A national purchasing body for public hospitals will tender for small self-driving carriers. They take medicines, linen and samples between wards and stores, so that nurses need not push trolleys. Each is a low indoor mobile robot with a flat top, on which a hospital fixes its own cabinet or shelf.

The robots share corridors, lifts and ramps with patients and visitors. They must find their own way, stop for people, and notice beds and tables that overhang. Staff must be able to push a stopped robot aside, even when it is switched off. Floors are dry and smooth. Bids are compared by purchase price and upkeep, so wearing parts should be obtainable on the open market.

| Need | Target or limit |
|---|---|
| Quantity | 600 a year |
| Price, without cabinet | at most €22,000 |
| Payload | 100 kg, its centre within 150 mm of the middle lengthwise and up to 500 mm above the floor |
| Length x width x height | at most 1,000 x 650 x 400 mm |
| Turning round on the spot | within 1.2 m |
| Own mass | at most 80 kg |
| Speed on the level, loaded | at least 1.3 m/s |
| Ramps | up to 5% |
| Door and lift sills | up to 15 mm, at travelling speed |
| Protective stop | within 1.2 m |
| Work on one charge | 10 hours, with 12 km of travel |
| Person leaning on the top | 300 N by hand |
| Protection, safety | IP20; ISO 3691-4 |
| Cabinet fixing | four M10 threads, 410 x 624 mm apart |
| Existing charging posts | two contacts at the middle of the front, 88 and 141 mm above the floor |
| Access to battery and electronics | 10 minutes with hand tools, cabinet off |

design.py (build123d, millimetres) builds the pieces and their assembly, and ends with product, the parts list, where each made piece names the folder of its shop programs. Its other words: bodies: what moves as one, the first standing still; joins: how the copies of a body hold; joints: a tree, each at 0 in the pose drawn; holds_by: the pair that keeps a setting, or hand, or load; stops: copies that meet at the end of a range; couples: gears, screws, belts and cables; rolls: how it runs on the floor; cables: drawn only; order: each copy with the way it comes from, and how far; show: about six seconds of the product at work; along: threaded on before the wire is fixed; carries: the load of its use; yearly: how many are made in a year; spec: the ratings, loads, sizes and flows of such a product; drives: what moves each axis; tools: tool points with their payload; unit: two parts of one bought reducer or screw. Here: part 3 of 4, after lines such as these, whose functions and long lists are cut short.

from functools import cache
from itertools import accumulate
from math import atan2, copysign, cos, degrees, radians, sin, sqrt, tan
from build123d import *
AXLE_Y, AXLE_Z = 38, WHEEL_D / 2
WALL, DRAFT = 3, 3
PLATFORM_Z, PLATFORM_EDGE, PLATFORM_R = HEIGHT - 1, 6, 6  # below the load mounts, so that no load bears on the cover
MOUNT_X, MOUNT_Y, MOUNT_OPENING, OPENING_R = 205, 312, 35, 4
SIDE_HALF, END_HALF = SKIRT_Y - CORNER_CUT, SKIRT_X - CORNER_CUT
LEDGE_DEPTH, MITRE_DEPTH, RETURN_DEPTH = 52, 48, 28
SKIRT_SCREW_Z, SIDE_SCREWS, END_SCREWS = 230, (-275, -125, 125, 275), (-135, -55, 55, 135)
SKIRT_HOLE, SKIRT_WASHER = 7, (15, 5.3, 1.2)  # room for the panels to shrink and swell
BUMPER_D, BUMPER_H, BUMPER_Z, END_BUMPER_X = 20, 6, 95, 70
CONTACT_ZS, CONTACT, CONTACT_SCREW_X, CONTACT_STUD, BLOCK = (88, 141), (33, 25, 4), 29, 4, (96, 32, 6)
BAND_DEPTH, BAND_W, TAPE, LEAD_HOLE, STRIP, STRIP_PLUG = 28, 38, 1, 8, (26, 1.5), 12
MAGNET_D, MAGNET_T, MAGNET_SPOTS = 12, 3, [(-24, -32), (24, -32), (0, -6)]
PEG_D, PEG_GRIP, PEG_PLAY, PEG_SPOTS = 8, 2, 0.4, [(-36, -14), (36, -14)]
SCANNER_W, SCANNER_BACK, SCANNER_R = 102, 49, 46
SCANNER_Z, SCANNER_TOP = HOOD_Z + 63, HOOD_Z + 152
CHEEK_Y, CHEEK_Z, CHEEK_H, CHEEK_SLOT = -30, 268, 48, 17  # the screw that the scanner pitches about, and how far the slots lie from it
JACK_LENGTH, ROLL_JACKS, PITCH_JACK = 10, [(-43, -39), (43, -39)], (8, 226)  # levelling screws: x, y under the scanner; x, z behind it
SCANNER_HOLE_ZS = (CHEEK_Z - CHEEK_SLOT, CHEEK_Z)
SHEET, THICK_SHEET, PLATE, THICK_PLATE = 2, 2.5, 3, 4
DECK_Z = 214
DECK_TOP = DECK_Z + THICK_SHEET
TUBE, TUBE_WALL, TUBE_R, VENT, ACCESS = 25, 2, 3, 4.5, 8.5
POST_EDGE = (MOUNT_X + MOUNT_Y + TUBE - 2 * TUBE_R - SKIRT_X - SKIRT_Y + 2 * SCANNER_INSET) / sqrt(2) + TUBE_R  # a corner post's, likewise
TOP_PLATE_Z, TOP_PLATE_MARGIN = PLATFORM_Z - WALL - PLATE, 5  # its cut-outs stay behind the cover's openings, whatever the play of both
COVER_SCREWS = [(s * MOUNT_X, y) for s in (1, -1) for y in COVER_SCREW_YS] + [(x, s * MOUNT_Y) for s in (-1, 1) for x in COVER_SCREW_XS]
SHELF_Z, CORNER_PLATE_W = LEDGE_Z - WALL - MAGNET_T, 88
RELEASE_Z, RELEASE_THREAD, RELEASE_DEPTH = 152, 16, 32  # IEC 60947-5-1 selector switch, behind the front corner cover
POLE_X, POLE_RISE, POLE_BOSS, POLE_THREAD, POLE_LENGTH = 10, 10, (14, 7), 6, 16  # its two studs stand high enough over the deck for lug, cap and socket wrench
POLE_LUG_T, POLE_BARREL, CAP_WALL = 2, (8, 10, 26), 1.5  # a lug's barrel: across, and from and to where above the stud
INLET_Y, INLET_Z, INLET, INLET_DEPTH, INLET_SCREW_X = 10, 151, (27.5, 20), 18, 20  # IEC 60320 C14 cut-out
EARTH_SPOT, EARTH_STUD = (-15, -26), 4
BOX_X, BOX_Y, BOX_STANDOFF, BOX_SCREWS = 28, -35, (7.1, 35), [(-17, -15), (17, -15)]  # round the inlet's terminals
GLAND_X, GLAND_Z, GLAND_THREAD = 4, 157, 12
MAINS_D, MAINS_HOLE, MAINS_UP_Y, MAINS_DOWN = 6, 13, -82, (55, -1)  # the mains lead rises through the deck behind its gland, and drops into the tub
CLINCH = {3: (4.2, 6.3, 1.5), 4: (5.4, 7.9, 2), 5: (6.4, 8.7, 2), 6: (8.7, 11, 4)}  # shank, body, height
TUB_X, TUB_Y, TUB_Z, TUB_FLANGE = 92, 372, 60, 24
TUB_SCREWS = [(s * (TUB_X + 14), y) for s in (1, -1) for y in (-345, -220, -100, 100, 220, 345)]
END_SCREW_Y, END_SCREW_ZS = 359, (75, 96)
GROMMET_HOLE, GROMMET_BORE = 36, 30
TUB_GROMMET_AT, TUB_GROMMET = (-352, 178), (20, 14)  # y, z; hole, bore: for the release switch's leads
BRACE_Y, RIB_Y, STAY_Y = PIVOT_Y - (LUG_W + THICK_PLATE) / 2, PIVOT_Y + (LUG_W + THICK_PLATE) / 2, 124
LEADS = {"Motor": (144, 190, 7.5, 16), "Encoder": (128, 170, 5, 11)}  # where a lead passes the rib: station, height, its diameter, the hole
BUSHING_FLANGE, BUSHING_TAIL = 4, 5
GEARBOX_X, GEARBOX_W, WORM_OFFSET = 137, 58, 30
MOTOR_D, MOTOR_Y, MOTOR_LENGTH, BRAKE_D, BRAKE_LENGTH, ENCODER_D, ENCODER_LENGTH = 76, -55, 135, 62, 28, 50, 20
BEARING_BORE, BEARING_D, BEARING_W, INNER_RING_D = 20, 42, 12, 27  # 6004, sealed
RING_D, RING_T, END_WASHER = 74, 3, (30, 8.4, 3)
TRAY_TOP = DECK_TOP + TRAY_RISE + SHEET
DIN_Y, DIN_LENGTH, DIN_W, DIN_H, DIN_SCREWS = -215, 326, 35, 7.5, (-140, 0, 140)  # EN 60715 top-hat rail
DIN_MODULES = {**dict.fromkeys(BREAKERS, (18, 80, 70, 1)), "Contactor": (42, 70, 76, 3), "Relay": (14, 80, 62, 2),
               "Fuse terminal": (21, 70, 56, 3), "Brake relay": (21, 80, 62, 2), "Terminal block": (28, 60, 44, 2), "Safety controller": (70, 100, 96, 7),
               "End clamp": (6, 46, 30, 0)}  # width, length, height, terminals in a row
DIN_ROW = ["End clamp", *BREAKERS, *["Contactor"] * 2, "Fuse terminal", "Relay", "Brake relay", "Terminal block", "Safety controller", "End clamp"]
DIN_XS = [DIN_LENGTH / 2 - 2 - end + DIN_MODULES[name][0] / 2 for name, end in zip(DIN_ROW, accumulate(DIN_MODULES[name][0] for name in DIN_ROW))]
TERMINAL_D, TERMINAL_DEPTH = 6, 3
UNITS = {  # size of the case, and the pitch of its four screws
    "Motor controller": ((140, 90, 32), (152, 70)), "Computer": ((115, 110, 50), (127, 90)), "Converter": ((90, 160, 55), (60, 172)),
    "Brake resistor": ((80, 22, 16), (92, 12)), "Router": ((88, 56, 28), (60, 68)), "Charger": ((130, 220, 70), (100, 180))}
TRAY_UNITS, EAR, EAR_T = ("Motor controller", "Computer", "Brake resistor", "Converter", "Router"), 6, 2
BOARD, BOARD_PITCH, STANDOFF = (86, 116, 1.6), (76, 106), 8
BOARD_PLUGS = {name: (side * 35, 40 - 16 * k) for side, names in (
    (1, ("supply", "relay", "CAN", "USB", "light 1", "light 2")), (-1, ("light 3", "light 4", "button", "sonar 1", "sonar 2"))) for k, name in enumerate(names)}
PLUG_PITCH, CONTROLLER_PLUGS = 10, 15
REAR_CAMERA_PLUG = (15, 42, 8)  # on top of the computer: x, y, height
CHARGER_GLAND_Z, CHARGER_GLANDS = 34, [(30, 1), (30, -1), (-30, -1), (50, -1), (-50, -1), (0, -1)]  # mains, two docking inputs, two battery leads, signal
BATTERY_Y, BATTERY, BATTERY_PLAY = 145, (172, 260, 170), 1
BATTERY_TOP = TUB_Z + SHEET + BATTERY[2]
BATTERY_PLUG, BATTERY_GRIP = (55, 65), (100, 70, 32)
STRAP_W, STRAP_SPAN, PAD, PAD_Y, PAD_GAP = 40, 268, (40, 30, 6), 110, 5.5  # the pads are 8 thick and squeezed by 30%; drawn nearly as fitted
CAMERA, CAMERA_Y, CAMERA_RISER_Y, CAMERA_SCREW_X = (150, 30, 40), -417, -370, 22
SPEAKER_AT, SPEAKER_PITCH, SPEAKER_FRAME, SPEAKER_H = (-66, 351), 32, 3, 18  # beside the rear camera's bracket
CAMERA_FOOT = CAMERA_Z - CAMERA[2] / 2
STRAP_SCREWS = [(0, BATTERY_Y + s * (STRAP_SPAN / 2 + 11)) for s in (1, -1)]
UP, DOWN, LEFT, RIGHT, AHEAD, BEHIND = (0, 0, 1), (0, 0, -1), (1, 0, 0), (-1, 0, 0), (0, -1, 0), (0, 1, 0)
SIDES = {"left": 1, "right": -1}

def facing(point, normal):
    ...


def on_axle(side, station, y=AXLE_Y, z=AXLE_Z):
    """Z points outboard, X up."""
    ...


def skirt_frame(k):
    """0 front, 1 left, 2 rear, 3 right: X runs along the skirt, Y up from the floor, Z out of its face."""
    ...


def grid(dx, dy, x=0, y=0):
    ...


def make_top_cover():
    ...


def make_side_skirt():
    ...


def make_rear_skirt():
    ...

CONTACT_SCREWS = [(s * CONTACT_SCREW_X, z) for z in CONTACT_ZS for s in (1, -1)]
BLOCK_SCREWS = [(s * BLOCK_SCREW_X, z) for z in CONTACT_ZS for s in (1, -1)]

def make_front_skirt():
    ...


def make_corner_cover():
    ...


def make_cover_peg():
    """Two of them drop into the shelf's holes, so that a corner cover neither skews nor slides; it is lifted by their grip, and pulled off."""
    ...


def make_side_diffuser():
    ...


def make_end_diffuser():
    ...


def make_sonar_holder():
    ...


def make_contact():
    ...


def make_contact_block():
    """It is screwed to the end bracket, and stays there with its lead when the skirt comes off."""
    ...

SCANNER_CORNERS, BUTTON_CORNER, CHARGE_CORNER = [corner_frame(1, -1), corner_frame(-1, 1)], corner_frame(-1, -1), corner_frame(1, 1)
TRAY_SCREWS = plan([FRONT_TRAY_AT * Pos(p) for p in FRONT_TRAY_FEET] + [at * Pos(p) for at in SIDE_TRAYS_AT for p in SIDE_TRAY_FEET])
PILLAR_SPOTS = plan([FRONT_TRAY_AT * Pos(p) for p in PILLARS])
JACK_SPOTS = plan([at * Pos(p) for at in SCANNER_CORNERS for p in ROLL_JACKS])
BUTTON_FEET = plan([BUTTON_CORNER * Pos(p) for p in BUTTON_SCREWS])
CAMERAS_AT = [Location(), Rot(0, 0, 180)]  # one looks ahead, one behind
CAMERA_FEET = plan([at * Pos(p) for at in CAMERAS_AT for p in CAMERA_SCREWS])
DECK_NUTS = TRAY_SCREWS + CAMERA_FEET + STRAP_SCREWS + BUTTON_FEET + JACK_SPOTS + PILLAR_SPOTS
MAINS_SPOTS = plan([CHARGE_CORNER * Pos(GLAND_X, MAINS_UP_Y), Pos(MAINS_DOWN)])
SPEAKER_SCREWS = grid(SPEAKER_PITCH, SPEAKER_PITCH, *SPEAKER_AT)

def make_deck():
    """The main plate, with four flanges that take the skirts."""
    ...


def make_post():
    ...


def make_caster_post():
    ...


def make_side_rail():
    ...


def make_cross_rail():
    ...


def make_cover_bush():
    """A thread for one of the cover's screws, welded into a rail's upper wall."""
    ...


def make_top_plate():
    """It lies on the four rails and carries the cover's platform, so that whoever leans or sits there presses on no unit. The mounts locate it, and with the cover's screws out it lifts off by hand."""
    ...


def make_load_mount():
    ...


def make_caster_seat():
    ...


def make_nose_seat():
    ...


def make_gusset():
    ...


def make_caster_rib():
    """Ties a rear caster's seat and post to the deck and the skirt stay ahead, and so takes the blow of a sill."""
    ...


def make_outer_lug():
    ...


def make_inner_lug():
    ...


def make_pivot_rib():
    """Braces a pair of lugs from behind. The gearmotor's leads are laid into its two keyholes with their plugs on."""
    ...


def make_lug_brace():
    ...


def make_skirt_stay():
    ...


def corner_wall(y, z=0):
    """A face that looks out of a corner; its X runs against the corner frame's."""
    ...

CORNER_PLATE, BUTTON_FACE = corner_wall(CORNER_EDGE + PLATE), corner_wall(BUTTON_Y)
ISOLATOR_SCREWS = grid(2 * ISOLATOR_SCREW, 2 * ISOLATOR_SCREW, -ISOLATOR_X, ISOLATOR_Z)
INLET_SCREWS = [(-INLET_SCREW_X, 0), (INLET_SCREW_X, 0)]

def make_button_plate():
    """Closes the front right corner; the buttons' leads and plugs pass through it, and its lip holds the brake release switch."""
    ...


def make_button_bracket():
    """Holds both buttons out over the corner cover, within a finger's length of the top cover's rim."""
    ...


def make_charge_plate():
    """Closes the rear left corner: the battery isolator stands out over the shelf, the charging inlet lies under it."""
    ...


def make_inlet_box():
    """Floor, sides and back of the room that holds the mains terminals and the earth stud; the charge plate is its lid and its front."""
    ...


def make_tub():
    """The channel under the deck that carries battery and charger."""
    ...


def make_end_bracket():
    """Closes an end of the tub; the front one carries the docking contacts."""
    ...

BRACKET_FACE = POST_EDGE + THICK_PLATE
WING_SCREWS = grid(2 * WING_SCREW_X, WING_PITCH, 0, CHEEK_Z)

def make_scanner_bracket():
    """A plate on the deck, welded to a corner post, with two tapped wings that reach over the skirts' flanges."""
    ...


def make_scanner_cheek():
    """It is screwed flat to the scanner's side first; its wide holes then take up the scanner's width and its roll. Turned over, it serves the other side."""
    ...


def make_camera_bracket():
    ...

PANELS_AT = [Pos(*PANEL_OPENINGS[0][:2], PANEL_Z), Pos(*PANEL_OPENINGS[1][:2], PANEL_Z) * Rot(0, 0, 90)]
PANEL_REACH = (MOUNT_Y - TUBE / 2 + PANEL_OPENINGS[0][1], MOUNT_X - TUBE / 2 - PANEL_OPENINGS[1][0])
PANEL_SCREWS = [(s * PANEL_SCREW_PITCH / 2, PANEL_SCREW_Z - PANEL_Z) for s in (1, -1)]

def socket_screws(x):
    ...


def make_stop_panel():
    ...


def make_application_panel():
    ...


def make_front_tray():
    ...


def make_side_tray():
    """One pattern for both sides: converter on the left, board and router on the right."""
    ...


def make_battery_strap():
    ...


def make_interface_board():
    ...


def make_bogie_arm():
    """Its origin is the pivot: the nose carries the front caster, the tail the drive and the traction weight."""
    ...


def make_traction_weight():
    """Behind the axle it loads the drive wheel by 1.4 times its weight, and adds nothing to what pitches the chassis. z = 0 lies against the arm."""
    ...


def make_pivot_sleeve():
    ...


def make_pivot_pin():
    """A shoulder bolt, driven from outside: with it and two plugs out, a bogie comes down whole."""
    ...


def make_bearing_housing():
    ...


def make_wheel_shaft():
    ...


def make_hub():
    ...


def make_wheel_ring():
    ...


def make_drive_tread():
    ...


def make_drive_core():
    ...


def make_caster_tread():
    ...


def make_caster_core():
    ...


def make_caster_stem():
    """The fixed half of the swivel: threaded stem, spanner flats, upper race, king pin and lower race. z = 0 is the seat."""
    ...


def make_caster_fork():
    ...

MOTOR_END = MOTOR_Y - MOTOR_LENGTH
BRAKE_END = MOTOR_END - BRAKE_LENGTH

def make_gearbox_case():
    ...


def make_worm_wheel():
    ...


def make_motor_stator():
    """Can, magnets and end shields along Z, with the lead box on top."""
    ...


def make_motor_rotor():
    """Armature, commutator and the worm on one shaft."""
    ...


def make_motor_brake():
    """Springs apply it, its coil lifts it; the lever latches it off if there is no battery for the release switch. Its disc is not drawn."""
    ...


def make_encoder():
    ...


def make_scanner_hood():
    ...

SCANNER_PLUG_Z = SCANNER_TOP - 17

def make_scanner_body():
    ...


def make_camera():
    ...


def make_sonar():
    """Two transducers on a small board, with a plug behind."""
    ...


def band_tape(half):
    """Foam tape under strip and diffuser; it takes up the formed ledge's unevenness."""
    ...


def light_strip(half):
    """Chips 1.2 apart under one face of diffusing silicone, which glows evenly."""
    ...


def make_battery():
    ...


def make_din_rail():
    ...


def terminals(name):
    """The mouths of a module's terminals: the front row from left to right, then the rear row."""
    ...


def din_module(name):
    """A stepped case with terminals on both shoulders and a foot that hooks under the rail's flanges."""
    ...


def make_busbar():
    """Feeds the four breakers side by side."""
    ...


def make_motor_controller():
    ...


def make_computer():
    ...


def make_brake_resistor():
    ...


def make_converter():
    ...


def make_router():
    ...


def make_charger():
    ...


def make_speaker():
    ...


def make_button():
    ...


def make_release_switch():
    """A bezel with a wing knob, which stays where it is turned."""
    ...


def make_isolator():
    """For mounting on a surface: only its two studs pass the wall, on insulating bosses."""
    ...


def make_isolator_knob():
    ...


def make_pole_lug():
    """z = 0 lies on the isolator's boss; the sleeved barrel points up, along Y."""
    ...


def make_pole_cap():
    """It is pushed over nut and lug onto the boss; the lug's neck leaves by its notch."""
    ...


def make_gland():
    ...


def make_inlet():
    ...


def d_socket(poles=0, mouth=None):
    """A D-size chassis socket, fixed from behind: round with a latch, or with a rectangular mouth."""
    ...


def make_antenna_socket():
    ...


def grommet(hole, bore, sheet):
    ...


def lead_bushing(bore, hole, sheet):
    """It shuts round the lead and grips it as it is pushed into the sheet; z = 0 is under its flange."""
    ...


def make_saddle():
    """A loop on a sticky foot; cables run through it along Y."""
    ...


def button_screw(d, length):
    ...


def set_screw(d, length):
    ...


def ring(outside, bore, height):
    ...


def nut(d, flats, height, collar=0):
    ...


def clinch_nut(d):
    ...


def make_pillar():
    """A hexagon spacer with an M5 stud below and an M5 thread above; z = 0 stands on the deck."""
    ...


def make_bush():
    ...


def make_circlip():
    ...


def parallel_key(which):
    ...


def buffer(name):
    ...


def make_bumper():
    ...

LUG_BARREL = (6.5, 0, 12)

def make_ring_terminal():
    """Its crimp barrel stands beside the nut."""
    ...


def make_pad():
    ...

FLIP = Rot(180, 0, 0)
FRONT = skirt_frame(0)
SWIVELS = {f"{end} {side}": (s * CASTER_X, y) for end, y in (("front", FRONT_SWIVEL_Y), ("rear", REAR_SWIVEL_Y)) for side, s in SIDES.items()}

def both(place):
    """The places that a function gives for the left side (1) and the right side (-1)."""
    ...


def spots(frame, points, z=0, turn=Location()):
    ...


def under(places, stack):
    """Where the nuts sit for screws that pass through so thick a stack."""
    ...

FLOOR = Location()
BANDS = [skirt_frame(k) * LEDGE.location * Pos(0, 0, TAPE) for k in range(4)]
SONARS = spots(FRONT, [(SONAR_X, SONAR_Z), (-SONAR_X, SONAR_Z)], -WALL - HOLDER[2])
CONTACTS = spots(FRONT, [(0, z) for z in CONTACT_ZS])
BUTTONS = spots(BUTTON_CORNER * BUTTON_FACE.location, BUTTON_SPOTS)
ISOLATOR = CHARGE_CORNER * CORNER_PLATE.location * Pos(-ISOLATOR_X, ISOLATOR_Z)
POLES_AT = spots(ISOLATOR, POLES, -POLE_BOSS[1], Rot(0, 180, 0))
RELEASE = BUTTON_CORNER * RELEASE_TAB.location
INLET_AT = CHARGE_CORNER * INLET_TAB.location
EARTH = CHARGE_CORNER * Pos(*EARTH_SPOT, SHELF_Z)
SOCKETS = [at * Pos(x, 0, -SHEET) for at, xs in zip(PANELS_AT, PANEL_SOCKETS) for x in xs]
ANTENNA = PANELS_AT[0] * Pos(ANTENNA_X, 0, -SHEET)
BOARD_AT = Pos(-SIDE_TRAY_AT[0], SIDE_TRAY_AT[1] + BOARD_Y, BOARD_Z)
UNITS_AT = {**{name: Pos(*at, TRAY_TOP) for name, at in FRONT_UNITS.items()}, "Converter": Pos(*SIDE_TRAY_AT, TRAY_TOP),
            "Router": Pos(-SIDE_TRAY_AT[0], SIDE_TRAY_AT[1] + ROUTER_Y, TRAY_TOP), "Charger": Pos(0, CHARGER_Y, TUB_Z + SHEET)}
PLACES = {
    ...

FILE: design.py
    **{name: [Pos(x, DIN_Y, TRAY_TOP) for kind, x in zip(DIN_ROW, DIN_XS) if kind == name] for name in DIN_MODULES},
    "Busbar": [Pos((DIN_XS[2] + DIN_XS[3]) / 2, DIN_Y, TRAY_TOP) * Pos(terminals("Main breaker")[0])],
    **{name: [at] for name, at in UNITS_AT.items()},
    "Unit screw": [at for name in TRAY_UNITS for at in spots(UNITS_AT[name], grid(*UNITS[name][1]), EAR_T)],
    "Charger screw": spots(UNITS_AT["Charger"], grid(*UNITS["Charger"][1]), -SHEET, FLIP),
    "Interface board": [BOARD_AT],
    "Board standoff": spots(BOARD_AT, grid(*BOARD_PITCH), -STANDOFF),
    "Board screw": spots(BOARD_AT, grid(*BOARD_PITCH), BOARD[2]),
    "Battery": [Pos(0, BATTERY_Y, TUB_Z + SHEET)],
    "Battery strap": [Pos(0, BATTERY_Y, DECK_TOP)],
    "Battery pad": [Pos(0, BATTERY_Y + s * PAD_Y, BATTERY_TOP + PAD_GAP) for s in (-1, 1)],
    "Speaker": [Pos(*SPEAKER_AT, DECK_TOP)],
    "Scanner bracket": [at * corner_wall(POST_EDGE).location for at in SCANNER_CORNERS],
    "Scanner cheek": [at * Pos(0, 0, CHEEK_Z) * Rot(0, turn, 0) for at in SCANNER_CORNERS for turn in (0, 180)],
    "Roll screw": spots(FLOOR, JACK_SPOTS, SCANNER_Z - JACK_LENGTH, FLIP),
    "Pitch screw": [at * facing((PITCH_JACK[0], -SCANNER_BACK - JACK_LENGTH, PITCH_JACK[1]), AHEAD) for at in SCANNER_CORNERS],
    "Cheek screw": [screw for at in SCANNER_CORNERS for screw in spots(at * corner_wall(BRACKET_FACE + PLATE).location, WING_SCREWS)],
    "Scanner body": SCANNER_CORNERS,
    "Scanner hood": SCANNER_CORNERS,
    "Camera bracket": CAMERAS_AT,
    "Camera": [at * Pos(0, CAMERA_Y, CAMERA_FOOT) for at in CAMERAS_AT],
    "Reset button": BUTTONS[:1],
    "Power button": BUTTONS[1:],
    "Button nut": under(BUTTONS, SHEET),
    "Isolator": [ISOLATOR],
    "Isolator knob": [ISOLATOR],
    "Pole lug": POLES_AT,
    "Pole nut": [at * Pos(0, 0, POLE_LUG_T) for at in POLES_AT],
    "Pole cap": POLES_AT,
    "Release switch": [RELEASE],
    "Release nut": under([RELEASE], PLATE),
    "Charging inlet": [INLET_AT],
    **{f"Earth {name}": under([EARTH], stack) for name, stack in (("stud", 0), ("washer", PLATE), ("lug", PLATE + 0.5), ("nut", PLATE + 1.5))},
    "Stop panel": PANELS_AT[:1],
    "Application panel": PANELS_AT[1:],
    **{name: [at] for name, at in zip(("USB socket", "Stop socket", "Application socket", "Network socket"), SOCKETS)},
    "Antenna socket": [ANTENNA],
    "Antenna nut": [ANTENNA * Pos(0, 0, SHEET)],
    "Front skirt": [FRONT],
    "Rear skirt": [skirt_frame(2)],
    "Side skirt": [skirt_frame(1), skirt_frame(3)],
    "Bumper": [at for k, xs in ((1, (RIB_Y, STAY_Y)), (2, (-END_BUMPER_X, END_BUMPER_X)), (3, (-RIB_Y, -STAY_Y))) for at in spots(skirt_frame(k), [(x, BUMPER_Z) for x in xs], -WALL)],
    "End diffuser": BANDS[::2],
    "Side diffuser": BANDS[1::2],
    "End tape": BANDS[::2],
    "Side tape": BANDS[1::2],
    "End light strip": BANDS[::2],
    "Side light strip": BANDS[1::2],
    "Sonar holder": SONARS,
    "Sonar": SONARS,
    "Docking contact": [at * Pos(0, 0, -WALL) for at in CONTACTS],
    "Contact block": [at * Pos(0, 0, -WALL - BLOCK[2]) for at in CONTACTS],
    "Contact stud": under(CONTACTS, 0),
    # Each lug lies between two nuts, so that no plastic is in the joint that carries the current.
    **{f"Contact {name}": under(CONTACTS, WALL + BLOCK[2] + stack) for name, stack in (("nut", 0), ("lug", 3.2), ("lock nut", 4.2))},
    "Corner cover": [BUTTON_CORNER, CHARGE_CORNER],
    "Magnet": spots(BUTTON_CORNER, MAGNET_SPOTS, SHELF_Z) + spots(CHARGE_CORNER, MAGNET_SPOTS, SHELF_Z),

    "Cover peg": [peg for at in (BUTTON_CORNER, CHARGE_CORNER) for peg in spots(at, PEG_SPOTS, SHELF_Z - PEG_GRIP)],
    "Top plate": [Pos(0, 0, TOP_PLATE_Z)],
    "Top cover": [FLOOR],
    "Tub screw": spots(FLOOR, TUB_SCREWS, DECK_Z - SHEET, FLIP),
    "End bracket screw": both(lambda s: [on_axle(s, TUB_X + SHEET, way * END_SCREW_Y, z) for way in (-1, 1) for z in END_SCREW_ZS]),
    "Tray screw": spots(FLOOR, TRAY_SCREWS, DECK_TOP + SHEET) + spots(FLOOR, PILLAR_SPOTS, TRAY_TOP),
    "Rail screw": spots(FLOOR, [(x, DIN_Y) for x in DIN_SCREWS], TRAY_TOP + 1),
    "Strap screw": spots(FLOOR, STRAP_SCREWS, DECK_TOP + SHEET),
    "Speaker screw": spots(FLOOR, SPEAKER_SCREWS, DECK_TOP + SPEAKER_FRAME),
    "Scanner screw": [at * on_axle(s, SCANNER_W / 2 + PLATE, CHEEK_Y, z) for at in SCANNER_CORNERS for s in (1, -1) for z in SCANNER_HOLE_ZS],
    "Camera screw": [screw for at in CAMERAS_AT for screw in spots(at, [(s * CAMERA_SCREW_X, CAMERA_Y) for s in (1, -1)], CAMERA_FOOT - SHEET, FLIP)],
    "Camera bracket screw": spots(FLOOR, CAMERA_FEET, DECK_TOP + SHEET),
    "Button bracket screw": spots(FLOOR, BUTTON_FEET, DECK_TOP + SHEET),
    "Isolator screw": spots(CHARGE_CORNER * CORNER_PLATE.location, ISOLATOR_SCREWS, 4),
    "Inlet screw": spots(INLET_AT, INLET_SCREWS, 3),
    "Socket screw": [at for socket in SOCKETS for at in spots(socket, socket_screws(0), SHEET)],
    "Panel screw": [at for panel, reach in zip(PANELS_AT, PANEL_REACH) for at in spots(panel * Plane.XZ.location, PANEL_SCREWS, reach + TUBE_WALL)],
    "Skirt washer": [at for k in range(4) for at in spots(skirt_frame(k), [(x, SKIRT_SCREW_Z) for x in (END_SCREWS, SIDE_SCREWS)[k % 2]], -LEDGE_DEPTH)],
    "Contact screw": spots(FRONT, CONTACT_SCREWS),
    "Block screw": spots(FRONT, BLOCK_SCREWS, -WALL),
    "Cover screw": spots(FLOOR, COVER_SCREWS, PLATFORM_Z),
    "Deck nut": spots(FLOOR, DECK_NUTS, DECK_Z, FLIP),
}
PLACES |= {
    "Skirt screw": [at * Pos(0, 0, SKIRT_WASHER[2]) for at in PLACES["Skirt washer"]],
    "Unit nut": under(PLACES["Unit screw"], EAR_T + SHEET),
    "Speaker nut": under(PLACES["Speaker screw"], SPEAKER_FRAME + THICK_SHEET),
    "Tub nut": under(PLACES["Tub screw"], SHEET + THICK_SHEET),
    "End bracket nut": under(PLACES["End bracket screw"], 2 * SHEET),
    "Rail nut": under(PLACES["Rail screw"], 1 + SHEET),
    "Isolator nut": under(PLACES["Isolator screw"], 4 + PLATE),
    "Inlet nut": under(PLACES["Inlet screw"], 3 + PLATE),
    "Panel nut": under(PLACES["Panel screw"], TUBE_WALL + SHEET),
    "Skirt nut": under(PLACES["Skirt washer"], WALL + THICK_SHEET),
    "Block nut": under(spots(FRONT, CONTACT_SCREWS + BLOCK_SCREWS), WALL + BLOCK[2] + SHEET),
}

# Button-head screws to ISO 7380: size and length. Clinch nuts: size.
SCREWS = {
    **dict.fromkeys(["Tub screw", "End bracket screw", "Tray screw", "Strap screw", "Camera bracket screw", "Button bracket screw", "Cheek screw"], (5, 8)),
    **dict.fromkeys(["Unit screw", "Charger screw", "Camera screw", "Panel screw", "Box screw"], (4, 8)),
    "Rail screw": (5, 6), "Skirt screw": (5, 10), "Scanner screw": (5, 10), "Wheel screw": (5, 25), "Gearbox screw": (6, 45), "End screw": (8, 16), "Weight screw": (8, 25),
    "Isolator screw": (4, 10), "Contact screw": (4, 16), "Inlet screw": (3, 8), "Speaker screw": (3, 8), "Socket screw": (3, 6), "Board screw": (3, 6)}
CLINCH_NUTS = {**dict.fromkeys(["Deck nut", "Tub nut", "End bracket nut", "Rail nut", "Skirt nut"], 5),
               **dict.fromkeys(["Unit nut", "Isolator nut", "Panel nut", "Block nut"], 4), "Inlet nut": 3, "Speaker nut": 3, "Buffer nut": 6}


def placed(name, piece=None):
    piece = piece or (button_screw(*SCREWS[name]) if name in SCREWS else clinch_nut(CLINCH_NUTS[name]) if name in CLINCH_NUTS else din_module(name))
    return [at * piece for at in PLACES[name]]


# ---------------------------------------------------------------- harness


def port(frame, point=(0, 0, 0), way=UP):
    """A cable's end: where it is, and the way it leaves."""
    start = (frame * Pos(point)).position
    return start, (frame * Pos(point) * Pos(way)).position - start


def terminal(name, copy, k):
    x, y, z = terminals(name)[k]
    return port(PLACES[name][copy - 1], (x, y, z - TERMINAL_DEPTH))


def plug(name, k):
    x, y, z = UNITS[name][0]
    return port(UNITS_AT[name], *{
        "Motor controller": [((4 - k) * CONTROLLER_PLUGS, y / 2 - 11, z + 8)], "Computer": [((4 - k) * PLUG_PITCH, y / 2 + 6, z - 15), BEHIND],
        "Converter": [((3 - k) * PLUG_PITCH, 10 - y / 2, z + 6)], "Router": [((3 - 2 * k) * PLUG_PITCH, 20, z + 6)], "Brake resistor": [(10 - x / 2, 0, z + 6)]}[name])


def charger(k):
    x, s = CHARGER_GLANDS[k]
    return port(UNITS_AT["Charger"], (x, s * (UNITS["Charger"][0][1] / 2 + 10), CHARGER_GLAND_Z), (0, s, 0))


def board(name):
    return port(BOARD_AT, (*BOARD_PLUGS[name], BOARD[2] + 5))


def battery(pole):
    return port(PLACES["Battery"][0], (BATTERY_PLUG[0] + 10 * pole, BATTERY_PLUG[1] + 24, BATTERY[2] + 9), BEHIND)


def isolator(pole):
    return port(POLES_AT[pole], (0, POLE_BARREL[2], POLE_BARREL[0] / 2), BEHIND)


def scanner(k, gland):
    return port(SCANNER_CORNERS[k], (5 + 20 * gland, -SCANNER_BACK - 10, SCANNER_PLUG_Z), AHEAD)


def lug(name, copy=1):
    return port(PLACES[f"{name} lug"][copy - 1], LUG_BARREL)


def behind(frame, depth, x=0, y=0):
    return port(frame, (x, y, -depth), DOWN)


def from_rib(side, lead):
    """Where a motor's or an encoder's lead leaves its bushing, on its way up to the deck's grommet."""
    x, z = LEADS[lead][:2]
    return Vector(SIDES[side] * x, RIB_Y + THICK_PLATE / 2 + BUSHING_TAIL, z), Vector(BEHIND)


def bogie_lead(side, lead):
    """That lead up to its bushing: it leaves the bogie close to the pivot, in a slack bend."""
    s, (station, height, _, _), z = SIDES[side], LEADS[lead], AXLE_Z + WORM_OFFSET
    if lead == "Motor":
        y, low = AXLE_Y + MOTOR_END + 7, z + MOTOR_D / 2 + 7
        points = [((s * GEARBOX_X, y, low), AHEAD), ((s * (GEARBOX_X + station) / 2, y - (height - low) / 2, (height + low) / 2), UP)]
    else:
        y, low = AXLE_Y + BRAKE_END - 10, z + ENCODER_D / 2 + 7
        points = [((s * GEARBOX_X, y, low), UP), ((s * station, y + 14, height - 12), (0, 0.707, 0.707))]
    mouth = [s * station, RIB_Y - THICK_PLATE / 2 - BUSHING_FLANGE - 2, height]
    return [*([f"{side} bogie", list(point), list(way)] for point, way in points), ["chassis", mouth, list(BEHIND)]]


def cable(d, colour, start, end, tails, corners, lead=()):
    """A run that leaves each end straight for the length of its tail and passes the corners, each bent at four diameters."""
    points = [start[0], start[0] + start[1] * tails[0], *map(Vector, corners), end[0] + end[1] * tails[1], end[0]]
    ways = [(b - a).normalized() for a, b in zip(points, points[1:])]
    through = [(points[0], ways[0])]
    for corner, a, b in zip(points[1:], ways, ways[1:]):
        reach = 4 * d * tan(radians(a.get_angle(b)) / 2)
        through += [(corner - a * reach, a)] * ((corner - a * reach - through[-1][0]).length > 1) + [(corner + b * reach, b)]
    through = through[:len(through) - ((points[-1] - through[-1][0]).length < 1)] + [(points[-1], ways[-1])]
    return {"d": d, "finish": f"{colour} plastic", "through": [*lead, *(["chassis", [round(v, 2) for v in p], [round(v, 3) for v in w]] for p, w in through)]}


CABLES = [
    # Battery rail
    cable(6, "red", battery(1), isolator(0), (76, 34), [(120, 350, 290)]),  # battery + to isolator, 10 mm2
    cable(6, "red", isolator(1), port(PLACES["Busbar"][0], (27, 0, 8)), (36, 25),  # isolator to busbar, 10 mm2
          [(160, 295, 314), (205, 255, 314), (205, -60, 314), (150, -110, 315)]),
    cable(6, "black", battery(-1), terminal("Terminal block", 1, 2), (51, 57),  # battery - to terminal block, 10 mm2
          [(45, 285, 306), (209, 285, 306), (209, -25, 306), (150, -25, 318), (-64, -25, 318)]),
    cable(3.5, "grey", battery(0), plug("Motor controller", 2), (36, 30),  # battery CAN, at the end of the bus
          [(55, 270, 306), (199, 270, 306), (199, 35, 306), (95, 35, 300)]),
    cable(5, "red", terminal("Main breaker", 1, 1), terminal("Contactor", 1, 3), (28, 24), []),  # main breaker to first contactor, 6 mm2
    cable(5, "red", terminal("Contactor", 1, 0), terminal("Contactor", 2, 0), (24, 24), []),  # first to second contactor, 6 mm2
    cable(5, "red", terminal("Contactor", 2, 3), plug("Motor controller", 6), (29, 40), []),  # second contactor to motor controller +, 6 mm2
    cable(5, "black", terminal("Terminal block", 1, 3), plug("Motor controller", 7), (32, 20), [(-78, -150, 290), (20, -150, 290)]),  # motor controller -, 6 mm2
    # Drives
    cable(7.5, "black", from_rib("left", "Motor"), plug("Motor controller", 0), (147, 35), [(144, 14, 305)], bogie_lead("left", "Motor")),  # left motor, 2 x 4 mm2
    cable(7.5, "black", from_rib("right", "Motor"), plug("Motor controller", 8), (145, 35),  # right motor, 2 x 4 mm2
          [(-144, 12, 305), (-144, -56, 305)], bogie_lead("right", "Motor")),
    cable(5, "grey", from_rib("left", "Encoder"), terminal("Safety controller", 1, 8), (140, 30),  # left encoder, two screened channels, and brake coil
          [(132, 7, 325), (132, -135, 325), (-100, -135, 325)], bogie_lead("left", "Encoder")),
    cable(5, "grey", from_rib("right", "Encoder"), terminal("Safety controller", 1, 9), (141, 25),  # right encoder, two screened channels, and brake coil
          [(-133, 7, 320), (-110, -45, 320)], bogie_lead("right", "Encoder")),
    cable(7, "black", plug("Motor controller", 5), terminal("Brake relay", 1, 3), (44, 44), [(50, -184, 315)]),  # both motors to the brake relay, 4 x 2.5 mm2
    cable(7, "black", terminal("Brake relay", 1, 2), plug("Brake resistor", 0), (29, 48), []),  # brake relay to both resistors, 4 x 2.5 mm2
    # Charging
    cable(MAINS_D, "black", behind(INLET_AT, INLET_DEPTH, -GLAND_X, GLAND_Z - INLET_Z), charger(0),  # mains inlet to charger, over the deck, 3 x 0.75 mm2 with earth
          (INLET_Y - INLET_DEPTH - MAINS_UP_Y, 25), [(*MAINS_SPOTS[0], 252), (MOUNT_X, 250, 228), (MOUNT_X, MAINS_DOWN[1], 228), (*MAINS_DOWN, 250), (*MAINS_DOWN, 96)]),
    cable(2.5, "green", behind(INLET_AT, INLET_DEPTH, -EARTH_SPOT[0] - LUG_BARREL[0], -6), lug("Earth"),  # protective earth, inlet to the frame's stud, 1.5 mm2
          (INLET_Y - INLET_DEPTH - EARTH_SPOT[1], 1), []),
    cable(3.5, "red", charger(3), terminal("Charger breaker", 1, 1), (20, 19),  # charger + to its breaker, 2.5 mm2
          [(85, -330, 95), (85, -330, 210), (55, -330, 210), (55, -330, 295), (55, -255, 295), (160, -255, 295), (160, -155, 295), (128, -155, 295)]),
    cable(3.5, "black", charger(4), terminal("Terminal block", 1, 0), (20, 17),  # charger -, 2.5 mm2
          [(-20, -330, 130), (-20, -330, 205), (-65, -330, 205), (-65, -330, 275)]),
    cable(3.5, "red", lug("Contact", 2), charger(1), (66, 35), [(-25, -345, 95)]),  # upper docking contact, 2.5 mm2
    cable(3.5, "black", lug("Contact", 1), charger(2), (76, 25), [(5, -335, 130), (-30, -335, 130)]),  # lower docking contact, 2.5 mm2
    # Logic supply
    cable(2.5, "red", terminal("Branch breaker", 1, 1), terminal("Relay", 1, 2), (14, 19),  # logic breaker to the on/off relay
          [(110, -160, 290), (55, -160, 290), (55, -184, 290)]),
    cable(2.5, "red", terminal("Relay", 1, 0), plug("Converter", 0), (14, 34),  # on/off relay to converter +
          [(-25, -270, 285), (-25, -270, 325), (-25, -185, 325), (145, -185, 325), (145, 90, 325)]),
    cable(2.5, "black", terminal("Terminal block", 1, 1), plug("Converter", 1), (67, 14), [(-78, -180, 325), (140, -180, 325), (140, 90, 325), (140, 90, 305)]),  # converter -
    cable(2.5, "red", terminal("Branch breaker", 1, 1), board("supply"), (18, 52), [(110, -150, 295), (-108, -150, 295)]),  # board +, live for the power button
    cable(2.5, "black", terminal("Terminal block", 1, 1), board("supply"), (17, 32), [(-80, -275, 275), (-160, -275, 275), (-160, -15, 275), (-110, -15, 275)]),  # board -
    cable(3.5, "grey", plug("Converter", 4), terminal("Safety controller", 1, 7), (38, 35), [(133, -176, 330)]),  # safety controller and scanners, two cores
    cable(3.5, "grey", plug("Converter", 5), plug("Computer", 0), (18, 29), [(125, -20, 310), (-50, -20, 310)]),  # computer, two cores
    cable(2.5, "grey", plug("Converter", 6), plug("Router", 0), (23, 20), [(115, 305, 315), (-115, 305, 315)]),  # router, two cores
    # Top module
    cable(2.5, "red", terminal("Module breaker", 1, 1), terminal("Contactor", 1, 4), (18, 14),  # module's breaker to first contactor, 1.5 mm2
          [(92, -160, 295), (62, -160, 295)]),
    cable(2.5, "red", terminal("Contactor", 1, 1), terminal("Contactor", 2, 1), (19, 19), [(62, -265, 300), (20, -265, 300)]),  # first to second contactor, 1.5 mm2
    cable(2.5, "red", terminal("Contactor", 2, 4), behind(SOCKETS[2], 20, 0, 6), (24, 14), [(40, -188, 305), (40, -149, 305)]),  # application socket, 10 A pin, 1.5 mm2
    cable(2.5, "red", terminal("Relay", 1, 1), terminal("Fuse terminal", 1, 0), (19, 23), []),  # on/off relay to the socket's first fuse, 1.5 mm2
    cable(2.5, "red", terminal("Relay", 1, 1), terminal("Fuse terminal", 1, 1), (14, 18), []),  # on/off relay to the socket's second fuse, 1.5 mm2
    cable(2.5, "red", terminal("Fuse terminal", 1, 3), behind(SOCKETS[2], 20, -6, 0), (14, 19),  # application socket, first 3 A pin, 1.5 mm2
          [(-4, -155, 280), (-4, -155, 300)]),
    cable(2.5, "red", terminal("Fuse terminal", 1, 4), behind(SOCKETS[2], 20, 6, 0), (13, 39), [(-12, -143, 280)]),  # application socket, second 3 A pin, 1.5 mm2
    cable(3.5, "black", terminal("Terminal block", 1, 0), behind(SOCKETS[2], 20, 0, -6), (42, 19), [(-35, -238, 300), (-35, -149, 300)]),  # application socket -, 2.5 mm2
    # Stop circuit
    cable(5, "yellow", scanner(0, 0), terminal("Safety controller", 1, 0), (52, 22),  # front scanner: supply, both stop outputs and four field-select cores
          [(150, -310, 225), (-90, -310, 225), (-90, -310, 317)]),
    cable(5, "yellow", scanner(1, 0), terminal("Safety controller", 1, 13), (76, 25),  # rear scanner: supply, both stop outputs and four field-select cores
          [(-210, 295, 285), (-210, 295, 225), (-210, 15, 225), (-150, 15, 225), (-150, 15, 320)]),
    cable(3.5, "yellow", behind(SOCKETS[1], 20), terminal("Safety controller", 1, 1), (38, 20),  # stop socket, both channels and reset
          [(170, -310, 285), (170, -310, 315), (-105, -310, 315)]),
    cable(2.5, "yellow", behind(BUTTONS[0], 28), terminal("Safety controller", 1, 6), (67, 22),  # reset button, two cores
          [(-135, -375, 200), (-70, -375, 200), (-70, -330, 200), (-70, -330, 310), (-150, -330, 310)]),
    cable(2.5, "yellow", charger(5), terminal("Safety controller", 1, 5), (20, 11),  # charger's mains signal, two cores
          [(-75, -330, 95), (-75, -330, 305), (-140, -330, 305)]),
    cable(2.5, "blue", terminal("Safety controller", 1, 2), terminal("Contactor", 1, 2), (10, 14),  # first contactor: coil and feedback
          [(-110, -285, 305), (-60, -285, 295), (48, -285, 295)]),
    cable(2.5, "blue", terminal("Safety controller", 1, 3), terminal("Contactor", 2, 2), (25, 39), []),  # second contactor: coil and feedback
    cable(2.5, "blue", terminal("Safety controller", 1, 4), terminal("Brake relay", 1, 1), (15, 39), [(-130, -275, 310), (-52, -275, 310)]),  # brake relay: feedback and coil return
    cable(3.5, "grey", terminal("Safety controller", 1, 10), plug("Motor controller", 4), (30, 54),  # motor controller: ramp stop, both enable channels, and the supply of its logic
          [(-120, -56, 325)]),
    cable(3.5, "grey", terminal("Safety controller", 1, 11), plug("Motor controller", 1), (35, 60), [(-130, -56, 330)]),  # encoders, passed on to the motor controller
    cable(3.5, "violet", terminal("Safety controller", 1, 12), plug("Computer", 8), (21, 14),  # safety controller to computer: stops, fields and faults
          [(-140, -5, 315), (-170, -5, 315), (-170, -5, 266)]),
    # Brake release
    cable(2.5, "red", terminal("Branch breaker", 1, 1), terminal("Fuse terminal", 1, 5), (14, 20),  # logic breaker to the release's fuse, ahead of the on/off relay, 1.5 mm2
          [(95, -166, 287), (0, -166, 287)]),
    cable(2.5, "red", terminal("Fuse terminal", 1, 2), behind(RELEASE, RELEASE_DEPTH, -4, -3), (18, 28),  # that fuse to the release switch, 1.5 mm2
          [(-18, -300, 285), (-62, -321, 250), (-62, -321, 175), (-62, -350, 175), (-112, -350, 175), (-144, -349, 149)]),
    cable(2.5, "blue", behind(RELEASE, RELEASE_DEPTH, 4, -3), terminal("Brake relay", 1, 0), (28, 20),  # release switch to the brake relay's coil
          [(-144, -354, 149), (-112, -354, 175), (-55, -354, 175), (-55, -325, 175), (-55, -325, 262), (-41, -300, 291)]),
    cable(5, "grey", behind(RELEASE, RELEASE_DEPTH, 0, 3), terminal("Safety controller", 1, 4), (26, 35),  # release switch: three outputs in, both brake coils out, signal pair
          [(-146, -352, 156), (-115, -352, 180), (-68, -352, 180), (-71, -321, 197), (-71, -321, 262), (-130, -321, 262), (-130, -290, 330)]),
    # Data and signals
    cable(3.5, "grey", scanner(0, 1), plug("Computer", 1), (32, 19), [(150, -305, 285), (150, -305, 225), (-60, -305, 225), (-60, 0, 225)]),  # front scanner data
    cable(3.5, "grey", scanner(1, 1), plug("Computer", 7), (24, 19),  # rear scanner data
          [(-155, 290, 285), (-205, 290, 285), (-205, 290, 225), (-205, 35, 225), (-120, 35, 225)]),
    cable(3.5, "black", port(PLACES["Camera"][0], (0, CAMERA[1] / 2 + 8, CAMERA[2] / 2), BEHIND), plug("Computer", 2), (24, 19),  # camera, USB
          [(-40, -370, 280), (-40, -370, 220), (-40, 0, 220), (-70, 0, 220)]),
    cable(3.5, "black", port(PLACES["Camera"][1], (0, CAMERA[1] / 2 + 8, CAMERA[2] / 2), BEHIND),  # rear camera, USB, clear of the battery's way out
          port(UNITS_AT["Computer"], (*REAR_CAMERA_PLUG[:2], UNITS["Computer"][0][2] + REAR_CAMERA_PLUG[2])), (34, 15), [(-91, 285, 303), (-91, 10, 303)]),
    cable(3.5, "black", behind(SOCKETS[0], 20), plug("Computer", 3), (29, 19),  # USB socket
          [(140, -240, 290), (140, -240, 319), (140, -30, 319), (-30, -30, 319), (-30, -30, 266), (-30, 0, 266)]),
    cable(3.5, "black", board("USB"), plug("Computer", 4), (22, 39), [(-140, 20, 265)]),  # board to computer
    cable(3.5, "violet", plug("Router", 1), plug("Computer", 5), (35, 39), [(-100, 240, 300), (-100, 20, 300)]),  # router to computer
    cable(3.5, "violet", behind(SOCKETS[3], 20), plug("Router", 2), (53, 50),  # network socket
          [(-25, -120, 270), (-25, -15, 270), (-200, -15, 270), (-200, -15, 315), (-200, 240, 315)]),
    cable(2.5, "black", behind(ANTENNA, 14), plug("Router", 3), (44, 20),  # antenna, coaxial
          [(115, -315, 315), (-160, -315, 315), (-160, -65, 315), (-205, -65, 315), (-205, 240, 315)]),
    cable(2.5, "black", port(PLACES["Speaker"][0], (0, 0, SPEAKER_H)), plug("Computer", 6), (25, 34),  # speaker, two cores
          [(SPEAKER_AT[0], 280, 230), (-205, 280, 230), (-205, 35, 230), (-110, 35, 230), (-110, 15, 230)]),
    cable(3.5, "grey", board("CAN"), plug("Motor controller", 3), (28, 30), [(-108, 0, 270), (80, 0, 270), (80, 0, 300)]),  # CAN
    cable(2.5, "blue", board("relay"), terminal("Relay", 1, 3), (12, 14),  # on/off relay coil, two cores
          [(-135, 144, 255), (-135, 25, 255), (-95, 25, 255), (-95, 25, 285), (-95, -140, 285), (-32, -140, 285)]),
    cable(2.5, "blue", behind(BUTTONS[1], 28), board("button"), (147, 12),  # power button, two cores
          [(-100, 13, 200), (-135, 13, 200), (-135, 13, 255), (-150, 60, 255), (-150, 128, 255)]),
    cable(2.5, "grey", behind(SONARS[0], 8), board("sonar 1"), (43, 17),  # left sonar, four cores
          [(70, -375, 195), (70, -315, 195), (70, -315, 230), (-170, -315, 230), (-170, 10, 230), (-205, 10, 230)]),
    cable(2.5, "grey", behind(SONARS[1], 8), board("sonar 2"), (43, 12),  # right sonar, four cores
          [(-100, -375, 190), (-100, -20, 190), (-135, -20, 190), (-135, 2, 190), (-135, 2, 255), (-178, 10, 255)]),
    cable(2.5, "orange", behind(BANDS[0], STRIP_PLUG), board("light 2"), (17, 17),  # front light strip, four cores
          [(0, -375, 155), (0, -375, 195), (-100, -375, 195), (-100, 20, 195), (-135, 20, 195), (-135, 20, 260)]),
    cable(2.5, "orange", behind(BANDS[1], STRIP_PLUG), board("light 1"), (17, 22),  # left light strip, four cores
          [(220, 0, 155), (220, 22, 205), (137, 22, 205), (137, 22, 225), (137, -10, 225), (-25, -10, 225), (-25, 10, 225), (-108, 10, 225), (-108, 30, 225), (-108, 30, 265)]),
    cable(2.5, "orange", behind(BANDS[2], STRIP_PLUG), board("light 3"), (17, 22),  # rear light strip, four cores
          [(0, 375, 155), (-100, 375, 190), (-100, 20, 190), (-140, 20, 190), (-140, 20, 265), (-180, 20, 265)]),
    cable(2.5, "orange", behind(BANDS[3], STRIP_PLUG), board("light 4"), (17, 17),  # right light strip, four cores
          [(-205, 0, 155), (-205, 0, 205), (-140, 0, 205), (-140, 0, 260), (-180, 0, 260)]),
]

# ---------------------------------------------------------------- for the product's description


def every(*names):
    return [f"{name}-{k + 1}" for name in names for k in range(len(PLACES[name]))]


def share(k, parts, *names):
    """The k-th of equal shares of these pieces' copies."""
    return [copy for name in names for copy in every(name)[k * len(PLACES[name]) // parts:(k + 1) * len(PLACES[name]) // parts]]


def place_of(copy):
    name, _, number = copy.rpartition("-")
    return PLACES[name][int(number) - 1]


def heading(at, way=UP):
    return [round(v, 4) + 0 for v in (at * Pos(way)).position - at.position]


def put(copies, way, travel):
    return [{"put": copies, "from": list(way), "travel": travel}]


def one_by_one(copies, way, travel):
    return [step for copy in copies for step in put([copy], way, travel)]


def along_axis(copies, travel, way=UP):
    """Each copy comes in along its own axis; those that come from one side go in one step."""
    ways = {}
    for copy in copies:
        ways.setdefault(tuple(heading(place_of(copy), way)), []).append(copy)
    return [step for way, some in ways.items() for step in put(some, way, travel)]


def group(name, first, steps, way, travel):
    return [{"group": name, "steps": [{"put": first}, *steps]}, *put(["@" + name], way, travel)]


def made(folder, material, finish, **more):
    return {"folder": folder, "material": material, "finish": finish, **more}


def bought(name, finish, material, grams, **more):
    return {"bought": name, "finish": finish, "material": material, "grams": grams, **more}


def thread(d, start, end, male=False, pitch=None):
    return {"male": male, "d": d, "pitch": pitch or {3: 0.5, 4: 0.7, 5: 0.8, 6: 1, 10: 1.5, 12: 1.75}[d], "from": list(start), "to": list(end)}


def tapped_under(points, depth=8, d=4):
    return [thread(d, (x, y, 0), (x, y, depth)) for x, y in points]


def bogie_steps(k, side):
    s = SIDES[side]
    out, inboard, own = (s, 0, 0), (-s, 0, 0), lambda *names: share(k, 2, *names)
    bearings = list(zip(own("Bearing inner ring"), own("Bearing outer ring")))
    shaft = group(f"{side} shaft", own("Wheel shaft"), put(list(bearings[0]), inboard, 80) + put(list(bearings[1]), out, 50), inboard, 80)
    cartridge = group(f"{side} wheel bearing", own("Bearing housing"), shaft + put(own("Circlip"), inboard, 70) + put(own("Gearbox key"), UP, 45), inboard, 50)
    return group(f"{side} bogie", own("Bogie arm"), [
        *put(own("Pivot sleeve"), out, 30), *put(own("Nose seat"), AHEAD, 20),
        *along_axis(own("Pivot bush"), 20), *cartridge,
        *put(own("Gearbox case", "Worm wheel", "Motor stator", "Motor rotor", "Motor brake", "Encoder"), inboard, 70), *put(own("Gearbox screw"), out, 50),
        *put(own("Hub key"), UP, 15), *put(own("Hub"), out, 40), *put(own("End washer"), out, 10), *put(own("End screw"), out, 25),
        *put(own("Drive wheel core", "Drive wheel tread"), out, 40), *put(own("Wheel ring"), out, 15), *put(own("Wheel screw"), out, 30),
        *put(own("Traction weight"), inboard, 20), *put(own("Weight screw"), out, 30),
        *put(share(k, 4, *CASTER_PIECES), DOWN, 30)], DOWN, 140) + put(own("Pivot pin"), out, 80)


def fork_steps(k, side):
    """Rib, lugs and brace are slotted together, and go into the deck as one."""
    own = lambda *names: share(k, 2, *names)
    return group(f"{side} pivot fork", own("Pivot rib"), put(own("Outer lug", "Inner lug"), AHEAD, 20) + put(own("Lug brace"), AHEAD, 20), DOWN, 70)


def scanner_steps(k):
    """The scanner, with its cheeks on, is set against its levelling screws from outside the corner."""
    own, out = lambda *names: share(k, 2, *names), heading(SCANNER_CORNERS[k], BEHIND)
    cheeks = along_axis(own("Scanner cheek"), 10, LEFT) + along_axis(own("Scanner screw"), 15)
    return group(f"scanner {k + 1}", own("Scanner body", "Scanner hood"), cheeks, out, 50) + put(own("Cheek screw"), out, 15)


def contact_steps(k):
    own = lambda *names: share(k, 2, *names)
    steps = put(own("Contact stud"), AHEAD, 20) + one_by_one(own("Contact block", "Contact nut", "Contact lug", "Contact lock nut"), BEHIND, 20)
    return group(f"contact {k + 1}", own("Docking contact"), steps, AHEAD, 20) + put(own("Block screw"), AHEAD, 20)


def corner_steps(k):
    steps = [{"put": share(k, 2, "Corner cover")}, *put(share(k, 2, "Magnet", "Cover peg"), DOWN, 45)]
    out = [100 * v for v in heading(PLACES["Corner cover"][k], BEHIND)]
    return [{"group": f"corner {k + 1}", "steps": steps}, {"put": [f"@corner {k + 1}"], "path": [(0, 0, PEG_GRIP + 0.5), out]}]


def under_rail(copy):
    """A small piece comes in from the nearest side, between deck and rail, and is set down along its axis."""
    at = place_of(copy)
    x, y, _ = at.position
    outward = (copysign(100, x), 0, 0) if abs(x) / MOUNT_X > abs(y) / MOUNT_Y else (0, copysign(100, y), 0)
    return {"put": [copy], "path": [[40 * v for v in heading(at)], outward]}


def skirt_steps(k):
    skirt_copy, kind, n = ("Front skirt-1", "Side skirt-1", "Rear skirt-1", "Side skirt-2")[k], ("End", "Side")[k % 2], k // 2 + 1
    steps = [step for name in ("tape", "light strip", "diffuser") for step in along_axis([f"{kind} {name}-{n}"], 70)]
    if k == 0:
        steps += put(every("Sonar holder"), BEHIND, 60) + put(every("Sonar"), BEHIND, 60)
    else:
        steps += along_axis(share(k - 1, 3, "Bumper"), 60, DOWN)
    return group(("front", "left", "rear", "right")[k] + " skirt", [skirt_copy], steps, heading(skirt_frame(k)), 80)


def steer(way, to):
    """The casters swing round to circle the middle of the axle, and the drive wheels run opposite ways."""
    swivels = {f"{corner} swivel": round(degrees(atan2(way * (AXLE_Y - y), -way * x))) for corner, (x, y) in SWIVELS.items()}
    return [{"move": swivels, "seconds": 0.4}, {"move": {f"{side} wheel": -s * to for side, s in SIDES.items()}, "seconds": 0.6}]


def joined(how, pairs):
    return [[a, b, how] for a, b in pairs]


def on(how, holder, *names):
    return joined(how, [(copy, holder) for copy in every(*names)])


def pairs(how, name, holder):
    """Each copy of a piece with the holder whose share it is in; holder is a piece, or a list of copies."""
    holders = holder if isinstance(holder, list) else every(holder)
    return joined(how, [(copy, h) for k, h in enumerate(holders) for copy in share(k, len(holders), name)])


STEERING = 160  # degrees of wheel for an eighth of a turn on the spot
CASTER_PIECES = ("Caster stem", "Caster fork", "Caster wheel core", "Caster wheel tread")
BOGIE_PIECES = ("Bogie arm", "Nose seat", "Pivot sleeve", "Pivot bush", "Bearing housing", "Bearing outer ring", "Circlip", "Gearbox case", "Motor stator", "Motor brake", "Encoder",
                "Gearbox screw", "Traction weight", "Weight screw")
WHEEL_PIECES = ("Wheel shaft", "Bearing inner ring", "Gearbox key", "Hub key", "Worm wheel", "Hub", "End washer", "End screw", "Drive wheel core", "Drive wheel tread",
                "Wheel ring", "Wheel screw")
STEEL, BLACK, WHITE, OPAL = "mild steel S235", "black paint", "#f4f4f0 plastic", "#a6f2fa plastic"
GEARMOTOR = ("gearmotor: 24 V 250 W permanent-magnet DC motor, 3500 rpm, with 15:1 worm gearbox size 030, two-channel safety encoder, "
             "and spring-applied brake 0.25 N m with latching hand release and holding-current reducer, 1.8 W held")
CASTER, DRIVE_WHEEL = "swivel castor 125 x 32, M12 stem, double ball race, 100 kg", "drive wheel 125 x 32, polyurethane on aluminium, 200 kg"
PATCH = "with nylon patch"  # a locking coat to DIN 267-28: it is dry, so it leaves ABS sound, and it still holds after an adjustment
SCANNER, ISOLATOR_UNIT = "safety laser scanner 270 degrees with switched fields, 24 V 8 W", "rotary battery isolator switch 48 V 100 A with two M6 studs"

if __name__ == "__main__":
    assembly = Compound(children=[
        *placed("Deck", make_deck()),  # Deck
        *placed("Post", make_post()),  # Post
        *placed("Load mount", make_load_mount()),  # Load mount
        *placed("Side rail", make_side_rail()),  # Side rail
        *placed("Cross rail", make_cross_rail()),  # Cross rail
        *placed("Cover bush", make_cover_bush()),  # Cover bush
        *placed("Outer lug", make_outer_lug()),  # Outer lug
        *placed("Inner lug", make_inner_lug()),  # Inner lug
        *placed("Pivot rib", make_pivot_rib()),  # Pivot rib
        *placed("Lug brace", make_lug_brace()),  # Lug brace
        *placed("Skirt stay", make_skirt_stay()),  # Skirt stay
        *placed("Caster post", make_caster_post()),  # Caster post
        *placed("Caster seat", make_caster_seat()),  # Caster seat
        *placed("Nose seat", make_nose_seat()),  # Nose seat
        *placed("Gusset", make_gusset()),  # Gusset
        *placed("Caster rib", make_caster_rib()),  # Caster rib
        *placed("Button plate", make_button_plate()),  # Button plate
        *placed("Button bracket", make_button_bracket()),  # Button bracket
        *placed("Charge plate", make_charge_plate()),  # Charge plate
        *placed("Inlet box", make_inlet_box()),  # Inlet box
        *placed("Box standoff", ring(BOX_STANDOFF[0], 4, BOX_STANDOFF[1])),  # Box standoff
        *placed("Gland", make_gland()),  # Gland
        *placed("Gland nut", nut(GLAND_THREAD, 17, 5)),  # Gland nut
        *placed("Tub", make_tub()),  # Tub
        *placed("End bracket", make_end_bracket()),  # End bracket
        *placed("Deck grommet", grommet(GROMMET_HOLE, GROMMET_BORE, THICK_SHEET)),  # Deck grommet
        *placed("Tub grommet", grommet(*TUB_GROMMET, SHEET)),  # Tub grommet
        *placed("Mains bushing", lead_bushing(MAINS_D, MAINS_HOLE, THICK_SHEET)),  # Mains bushing
        *placed("Motor bushing", lead_bushing(*LEADS["Motor"][2:], THICK_PLATE)),  # Motor bushing
        *placed("Encoder bushing", lead_bushing(*LEADS["Encoder"][2:], THICK_PLATE)),  # Encoder bushing
        *placed("Tub saddle", make_saddle()),  # Tub saddle
        *placed("Deck saddle", make_saddle()),  # Deck saddle
        *placed("Rail saddle", make_saddle()),  # Rail saddle
        *placed("Nose buffer", buffer("Nose buffer")),  # Nose buffer
        *placed("Buffer", buffer("Buffer")),  # Buffer
        *placed("Buffer nut"),  # Buffer nut
        *placed("Bogie arm", make_bogie_arm()),  # Bogie arm

        *placed("Traction weight", make_traction_weight()),  # Traction weight
        *placed("Pivot sleeve", make_pivot_sleeve()),  # Pivot sleeve
        *placed("Pivot bush", make_bush()),  # Pivot bush
        *placed("Pivot pin", make_pivot_pin()),  # Pivot pin
        *placed("Bearing housing", make_bearing_housing()),  # Bearing housing
        *placed("Bearing outer ring", ring(BEARING_D, INNER_RING_D + 0.1, BEARING_W)),  # Bearing outer ring
        *placed("Bearing inner ring", ring(INNER_RING_D, BEARING_BORE, BEARING_W)),  # Bearing inner ring
        *placed("Circlip", make_circlip()),  # Circlip
        *placed("Wheel shaft", make_wheel_shaft()),  # Wheel shaft
        *placed("Gearbox key", parallel_key("gearbox")),  # Gearbox key
        *placed("Hub key", parallel_key("hub")),  # Hub key
        *placed("Gearbox case", make_gearbox_case()),  # Gearbox case
        *placed("Worm wheel", make_worm_wheel()),  # Worm wheel
        *placed("Motor stator", make_motor_stator()),  # Motor stator
        *placed("Motor rotor", make_motor_rotor()),  # Motor rotor
        *placed("Motor brake", make_motor_brake()),  # Motor brake
        *placed("Encoder", make_encoder()),  # Encoder
        *placed("Hub", make_hub()),  # Hub
        *placed("End washer", ring(*END_WASHER)),  # End washer
        *placed("Drive wheel core", make_drive_core()),  # Drive wheel core
        *placed("Drive wheel tread", make_drive_tread()),  # Drive wheel tread
        *placed("Wheel ring", make_wheel_ring()),  # Wheel ring
        *placed("Caster stem", make_caster_stem()),  # Caster stem
        *placed("Caster fork", make_caster_fork()),  # Caster fork
        *placed("Caster wheel core", make_caster_core()),  # Caster wheel core
        *placed("Caster wheel tread", make_caster_tread()),  # Caster wheel tread
        *placed("Front tray", make_front_tray()),  # Front tray
        *placed("Tray pillar", make_pillar()),  # Tray pillar
        *placed("Side tray", make_side_tray()),  # Side tray
        *placed("DIN rail", make_din_rail()),  # DIN rail
        *placed("Main breaker"),  # Main breaker
        *placed("Charger breaker"),  # Charger breaker
        *placed("Branch breaker"),  # Branch breaker
        *placed("Module breaker"),  # Module breaker
        *placed("Busbar", make_busbar()),  # Busbar
        *placed("Contactor"),  # Contactor
        *placed("Relay"),  # Relay
        *placed("Fuse terminal"),  # Fuse terminal
        *placed("Brake relay"),  # Brake relay
        *placed("Brake resistor", make_brake_resistor()),  # Brake resistor
        *placed("Terminal block"),  # Terminal block
        *placed("Safety controller"),  # Safety controller
        *placed("End clamp"),  # End clamp
        *placed("Motor controller", make_motor_controller()),  # Motor controller
        *placed("Computer", make_computer()),  # Computer
        *placed("Converter", make_converter()),  # Converter
        *placed("Router", make_router()),  # Router
        *placed("Charger", make_charger()),  # Charger
        *placed("Interface board", make_interface_board()),  # Interface board
        *placed("Board standoff", ring(CLINCH[3][0], 3, STANDOFF)),  # Board standoff
        *placed("Battery", make_battery()),  # Battery
        *placed("Battery strap", make_battery_strap()),  # Battery strap
        *placed("Battery pad", make_pad()),  # Battery pad
        *placed("Speaker", make_speaker()),  # Speaker
        *placed("Scanner bracket", make_scanner_bracket()),  # Scanner bracket
        *placed("Scanner body", make_scanner_body()),  # Scanner body
        *placed("Scanner hood", make_scanner_hood()),  # Scanner hood
        *placed("Scanner cheek", make_scanner_cheek()),  # Scanner cheek
        *placed("Roll screw", set_screw(5, JACK_LENGTH)),  # Roll screw
        *placed("Pitch screw", set_screw(5, JACK_LENGTH)),  # Pitch screw
        *placed("Camera bracket", make_camera_bracket()),  # Camera bracket
        *placed("Camera", make_camera()),  # Camera
        *placed("Reset button", make_button()),  # Reset button
        *placed("Power button", make_button()),  # Power button
        *placed("Button nut", ring(28, 22, 5)),  # Button nut
        *placed("Isolator", make_isolator()),  # Isolator
        *placed("Isolator knob", make_isolator_knob()),  # Isolator knob
        *placed("Pole lug", make_pole_lug()),  # Pole lug
        *placed("Pole nut", nut(POLE_THREAD, 10, 5.2)),  # Pole nut
        *placed("Pole cap", make_pole_cap()),  # Pole cap
        *placed("Release switch", make_release_switch()),  # Release switch
        *placed("Release nut", ring(20, RELEASE_THREAD, 4)),  # Release nut
        *placed("Charging inlet", make_inlet()),  # Charging inlet
        *placed("Earth stud", ring(EARTH_STUD, 0, 10)),  # Earth stud
        *placed("Earth washer", ring(8, 4.3, 0.5)),  # Earth washer
        *placed("Earth lug", make_ring_terminal()),  # Earth lug
        *placed("Earth nut", nut(4, 7, 3.2)),  # Earth nut
        *placed("Stop panel", make_stop_panel()),  # Stop panel
        *placed("Application panel", make_application_panel()),  # Application panel
        *placed("USB socket", d_socket(mouth=(13, 6))),  # USB socket
        *placed("Stop socket", d_socket(10)),  # Stop socket
        *placed("Application socket", d_socket(4)),  # Application socket
        *placed("Network socket", d_socket(mouth=(12, 9))),  # Network socket
        *placed("Antenna socket", make_antenna_socket()),  # Antenna socket
        *placed("Antenna nut", nut(6.35, 8, 2)),  # Antenna nut
        *placed("Front skirt", make_front_skirt()),  # Front skirt
        *placed("Rear skirt", make_rear_skirt()),  # Rear skirt
        *placed("Side skirt", make_side_skirt()),  # Side skirt
        *placed("Skirt washer", ring(*SKIRT_WASHER)),  # Skirt washer
        *placed("Bumper", make_bumper()),  # Bumper
        *placed("End diffuser", make_end_diffuser()),  # End diffuser
        *placed("Side diffuser", make_side_diffuser()),  # Side diffuser
        *placed("End tape", band_tape(END_HALF)),  # End tape
        *placed("Side tape", band_tape(SIDE_HALF)),  # Side tape
        *placed("End light strip", light_strip(END_HALF)),  # End light strip
        *placed("Side light strip", light_strip(SIDE_HALF)),  # Side light strip
        *placed("Sonar holder", make_sonar_holder()),  # Sonar holder
        *placed("Sonar", make_sonar()),  # Sonar
        *placed("Docking contact", make_contact()),  # Docking contact
        *placed("Contact block", make_contact_block()),  # Contact block
        *placed("Contact stud", ring(CONTACT_STUD, 0, 20)),  # Contact stud
        *placed("Contact lug", make_ring_terminal()),  # Contact lug
        *placed("Contact nut", nut(4, 7, 3.2)),  # Contact nut
        *placed("Contact lock nut", nut(4, 7, 3.2)),  # Contact lock nut
        *placed("Corner cover", make_corner_cover()),  # Corner cover
        *placed("Cover peg", make_cover_peg()),  # Cover peg
        *placed("Magnet", ring(MAGNET_D, 0, MAGNET_T)),  # Magnet
        *placed("Top plate", make_top_plate()),  # Top plate
        *placed("Top cover", make_top_cover()),  # Top cover
        *placed("Gearbox screw"),  # Gearbox screw
        *placed("Weight screw"),  # Weight screw
        *placed("End screw"),  # End screw
        *placed("Wheel screw"),  # Wheel screw
        *placed("Tub screw"),  # Tub screw
        *placed("End bracket screw"),  # End bracket screw
        *placed("Tray screw"),  # Tray screw
        *placed("Rail screw"),  # Rail screw
        *placed("Strap screw"),  # Strap screw
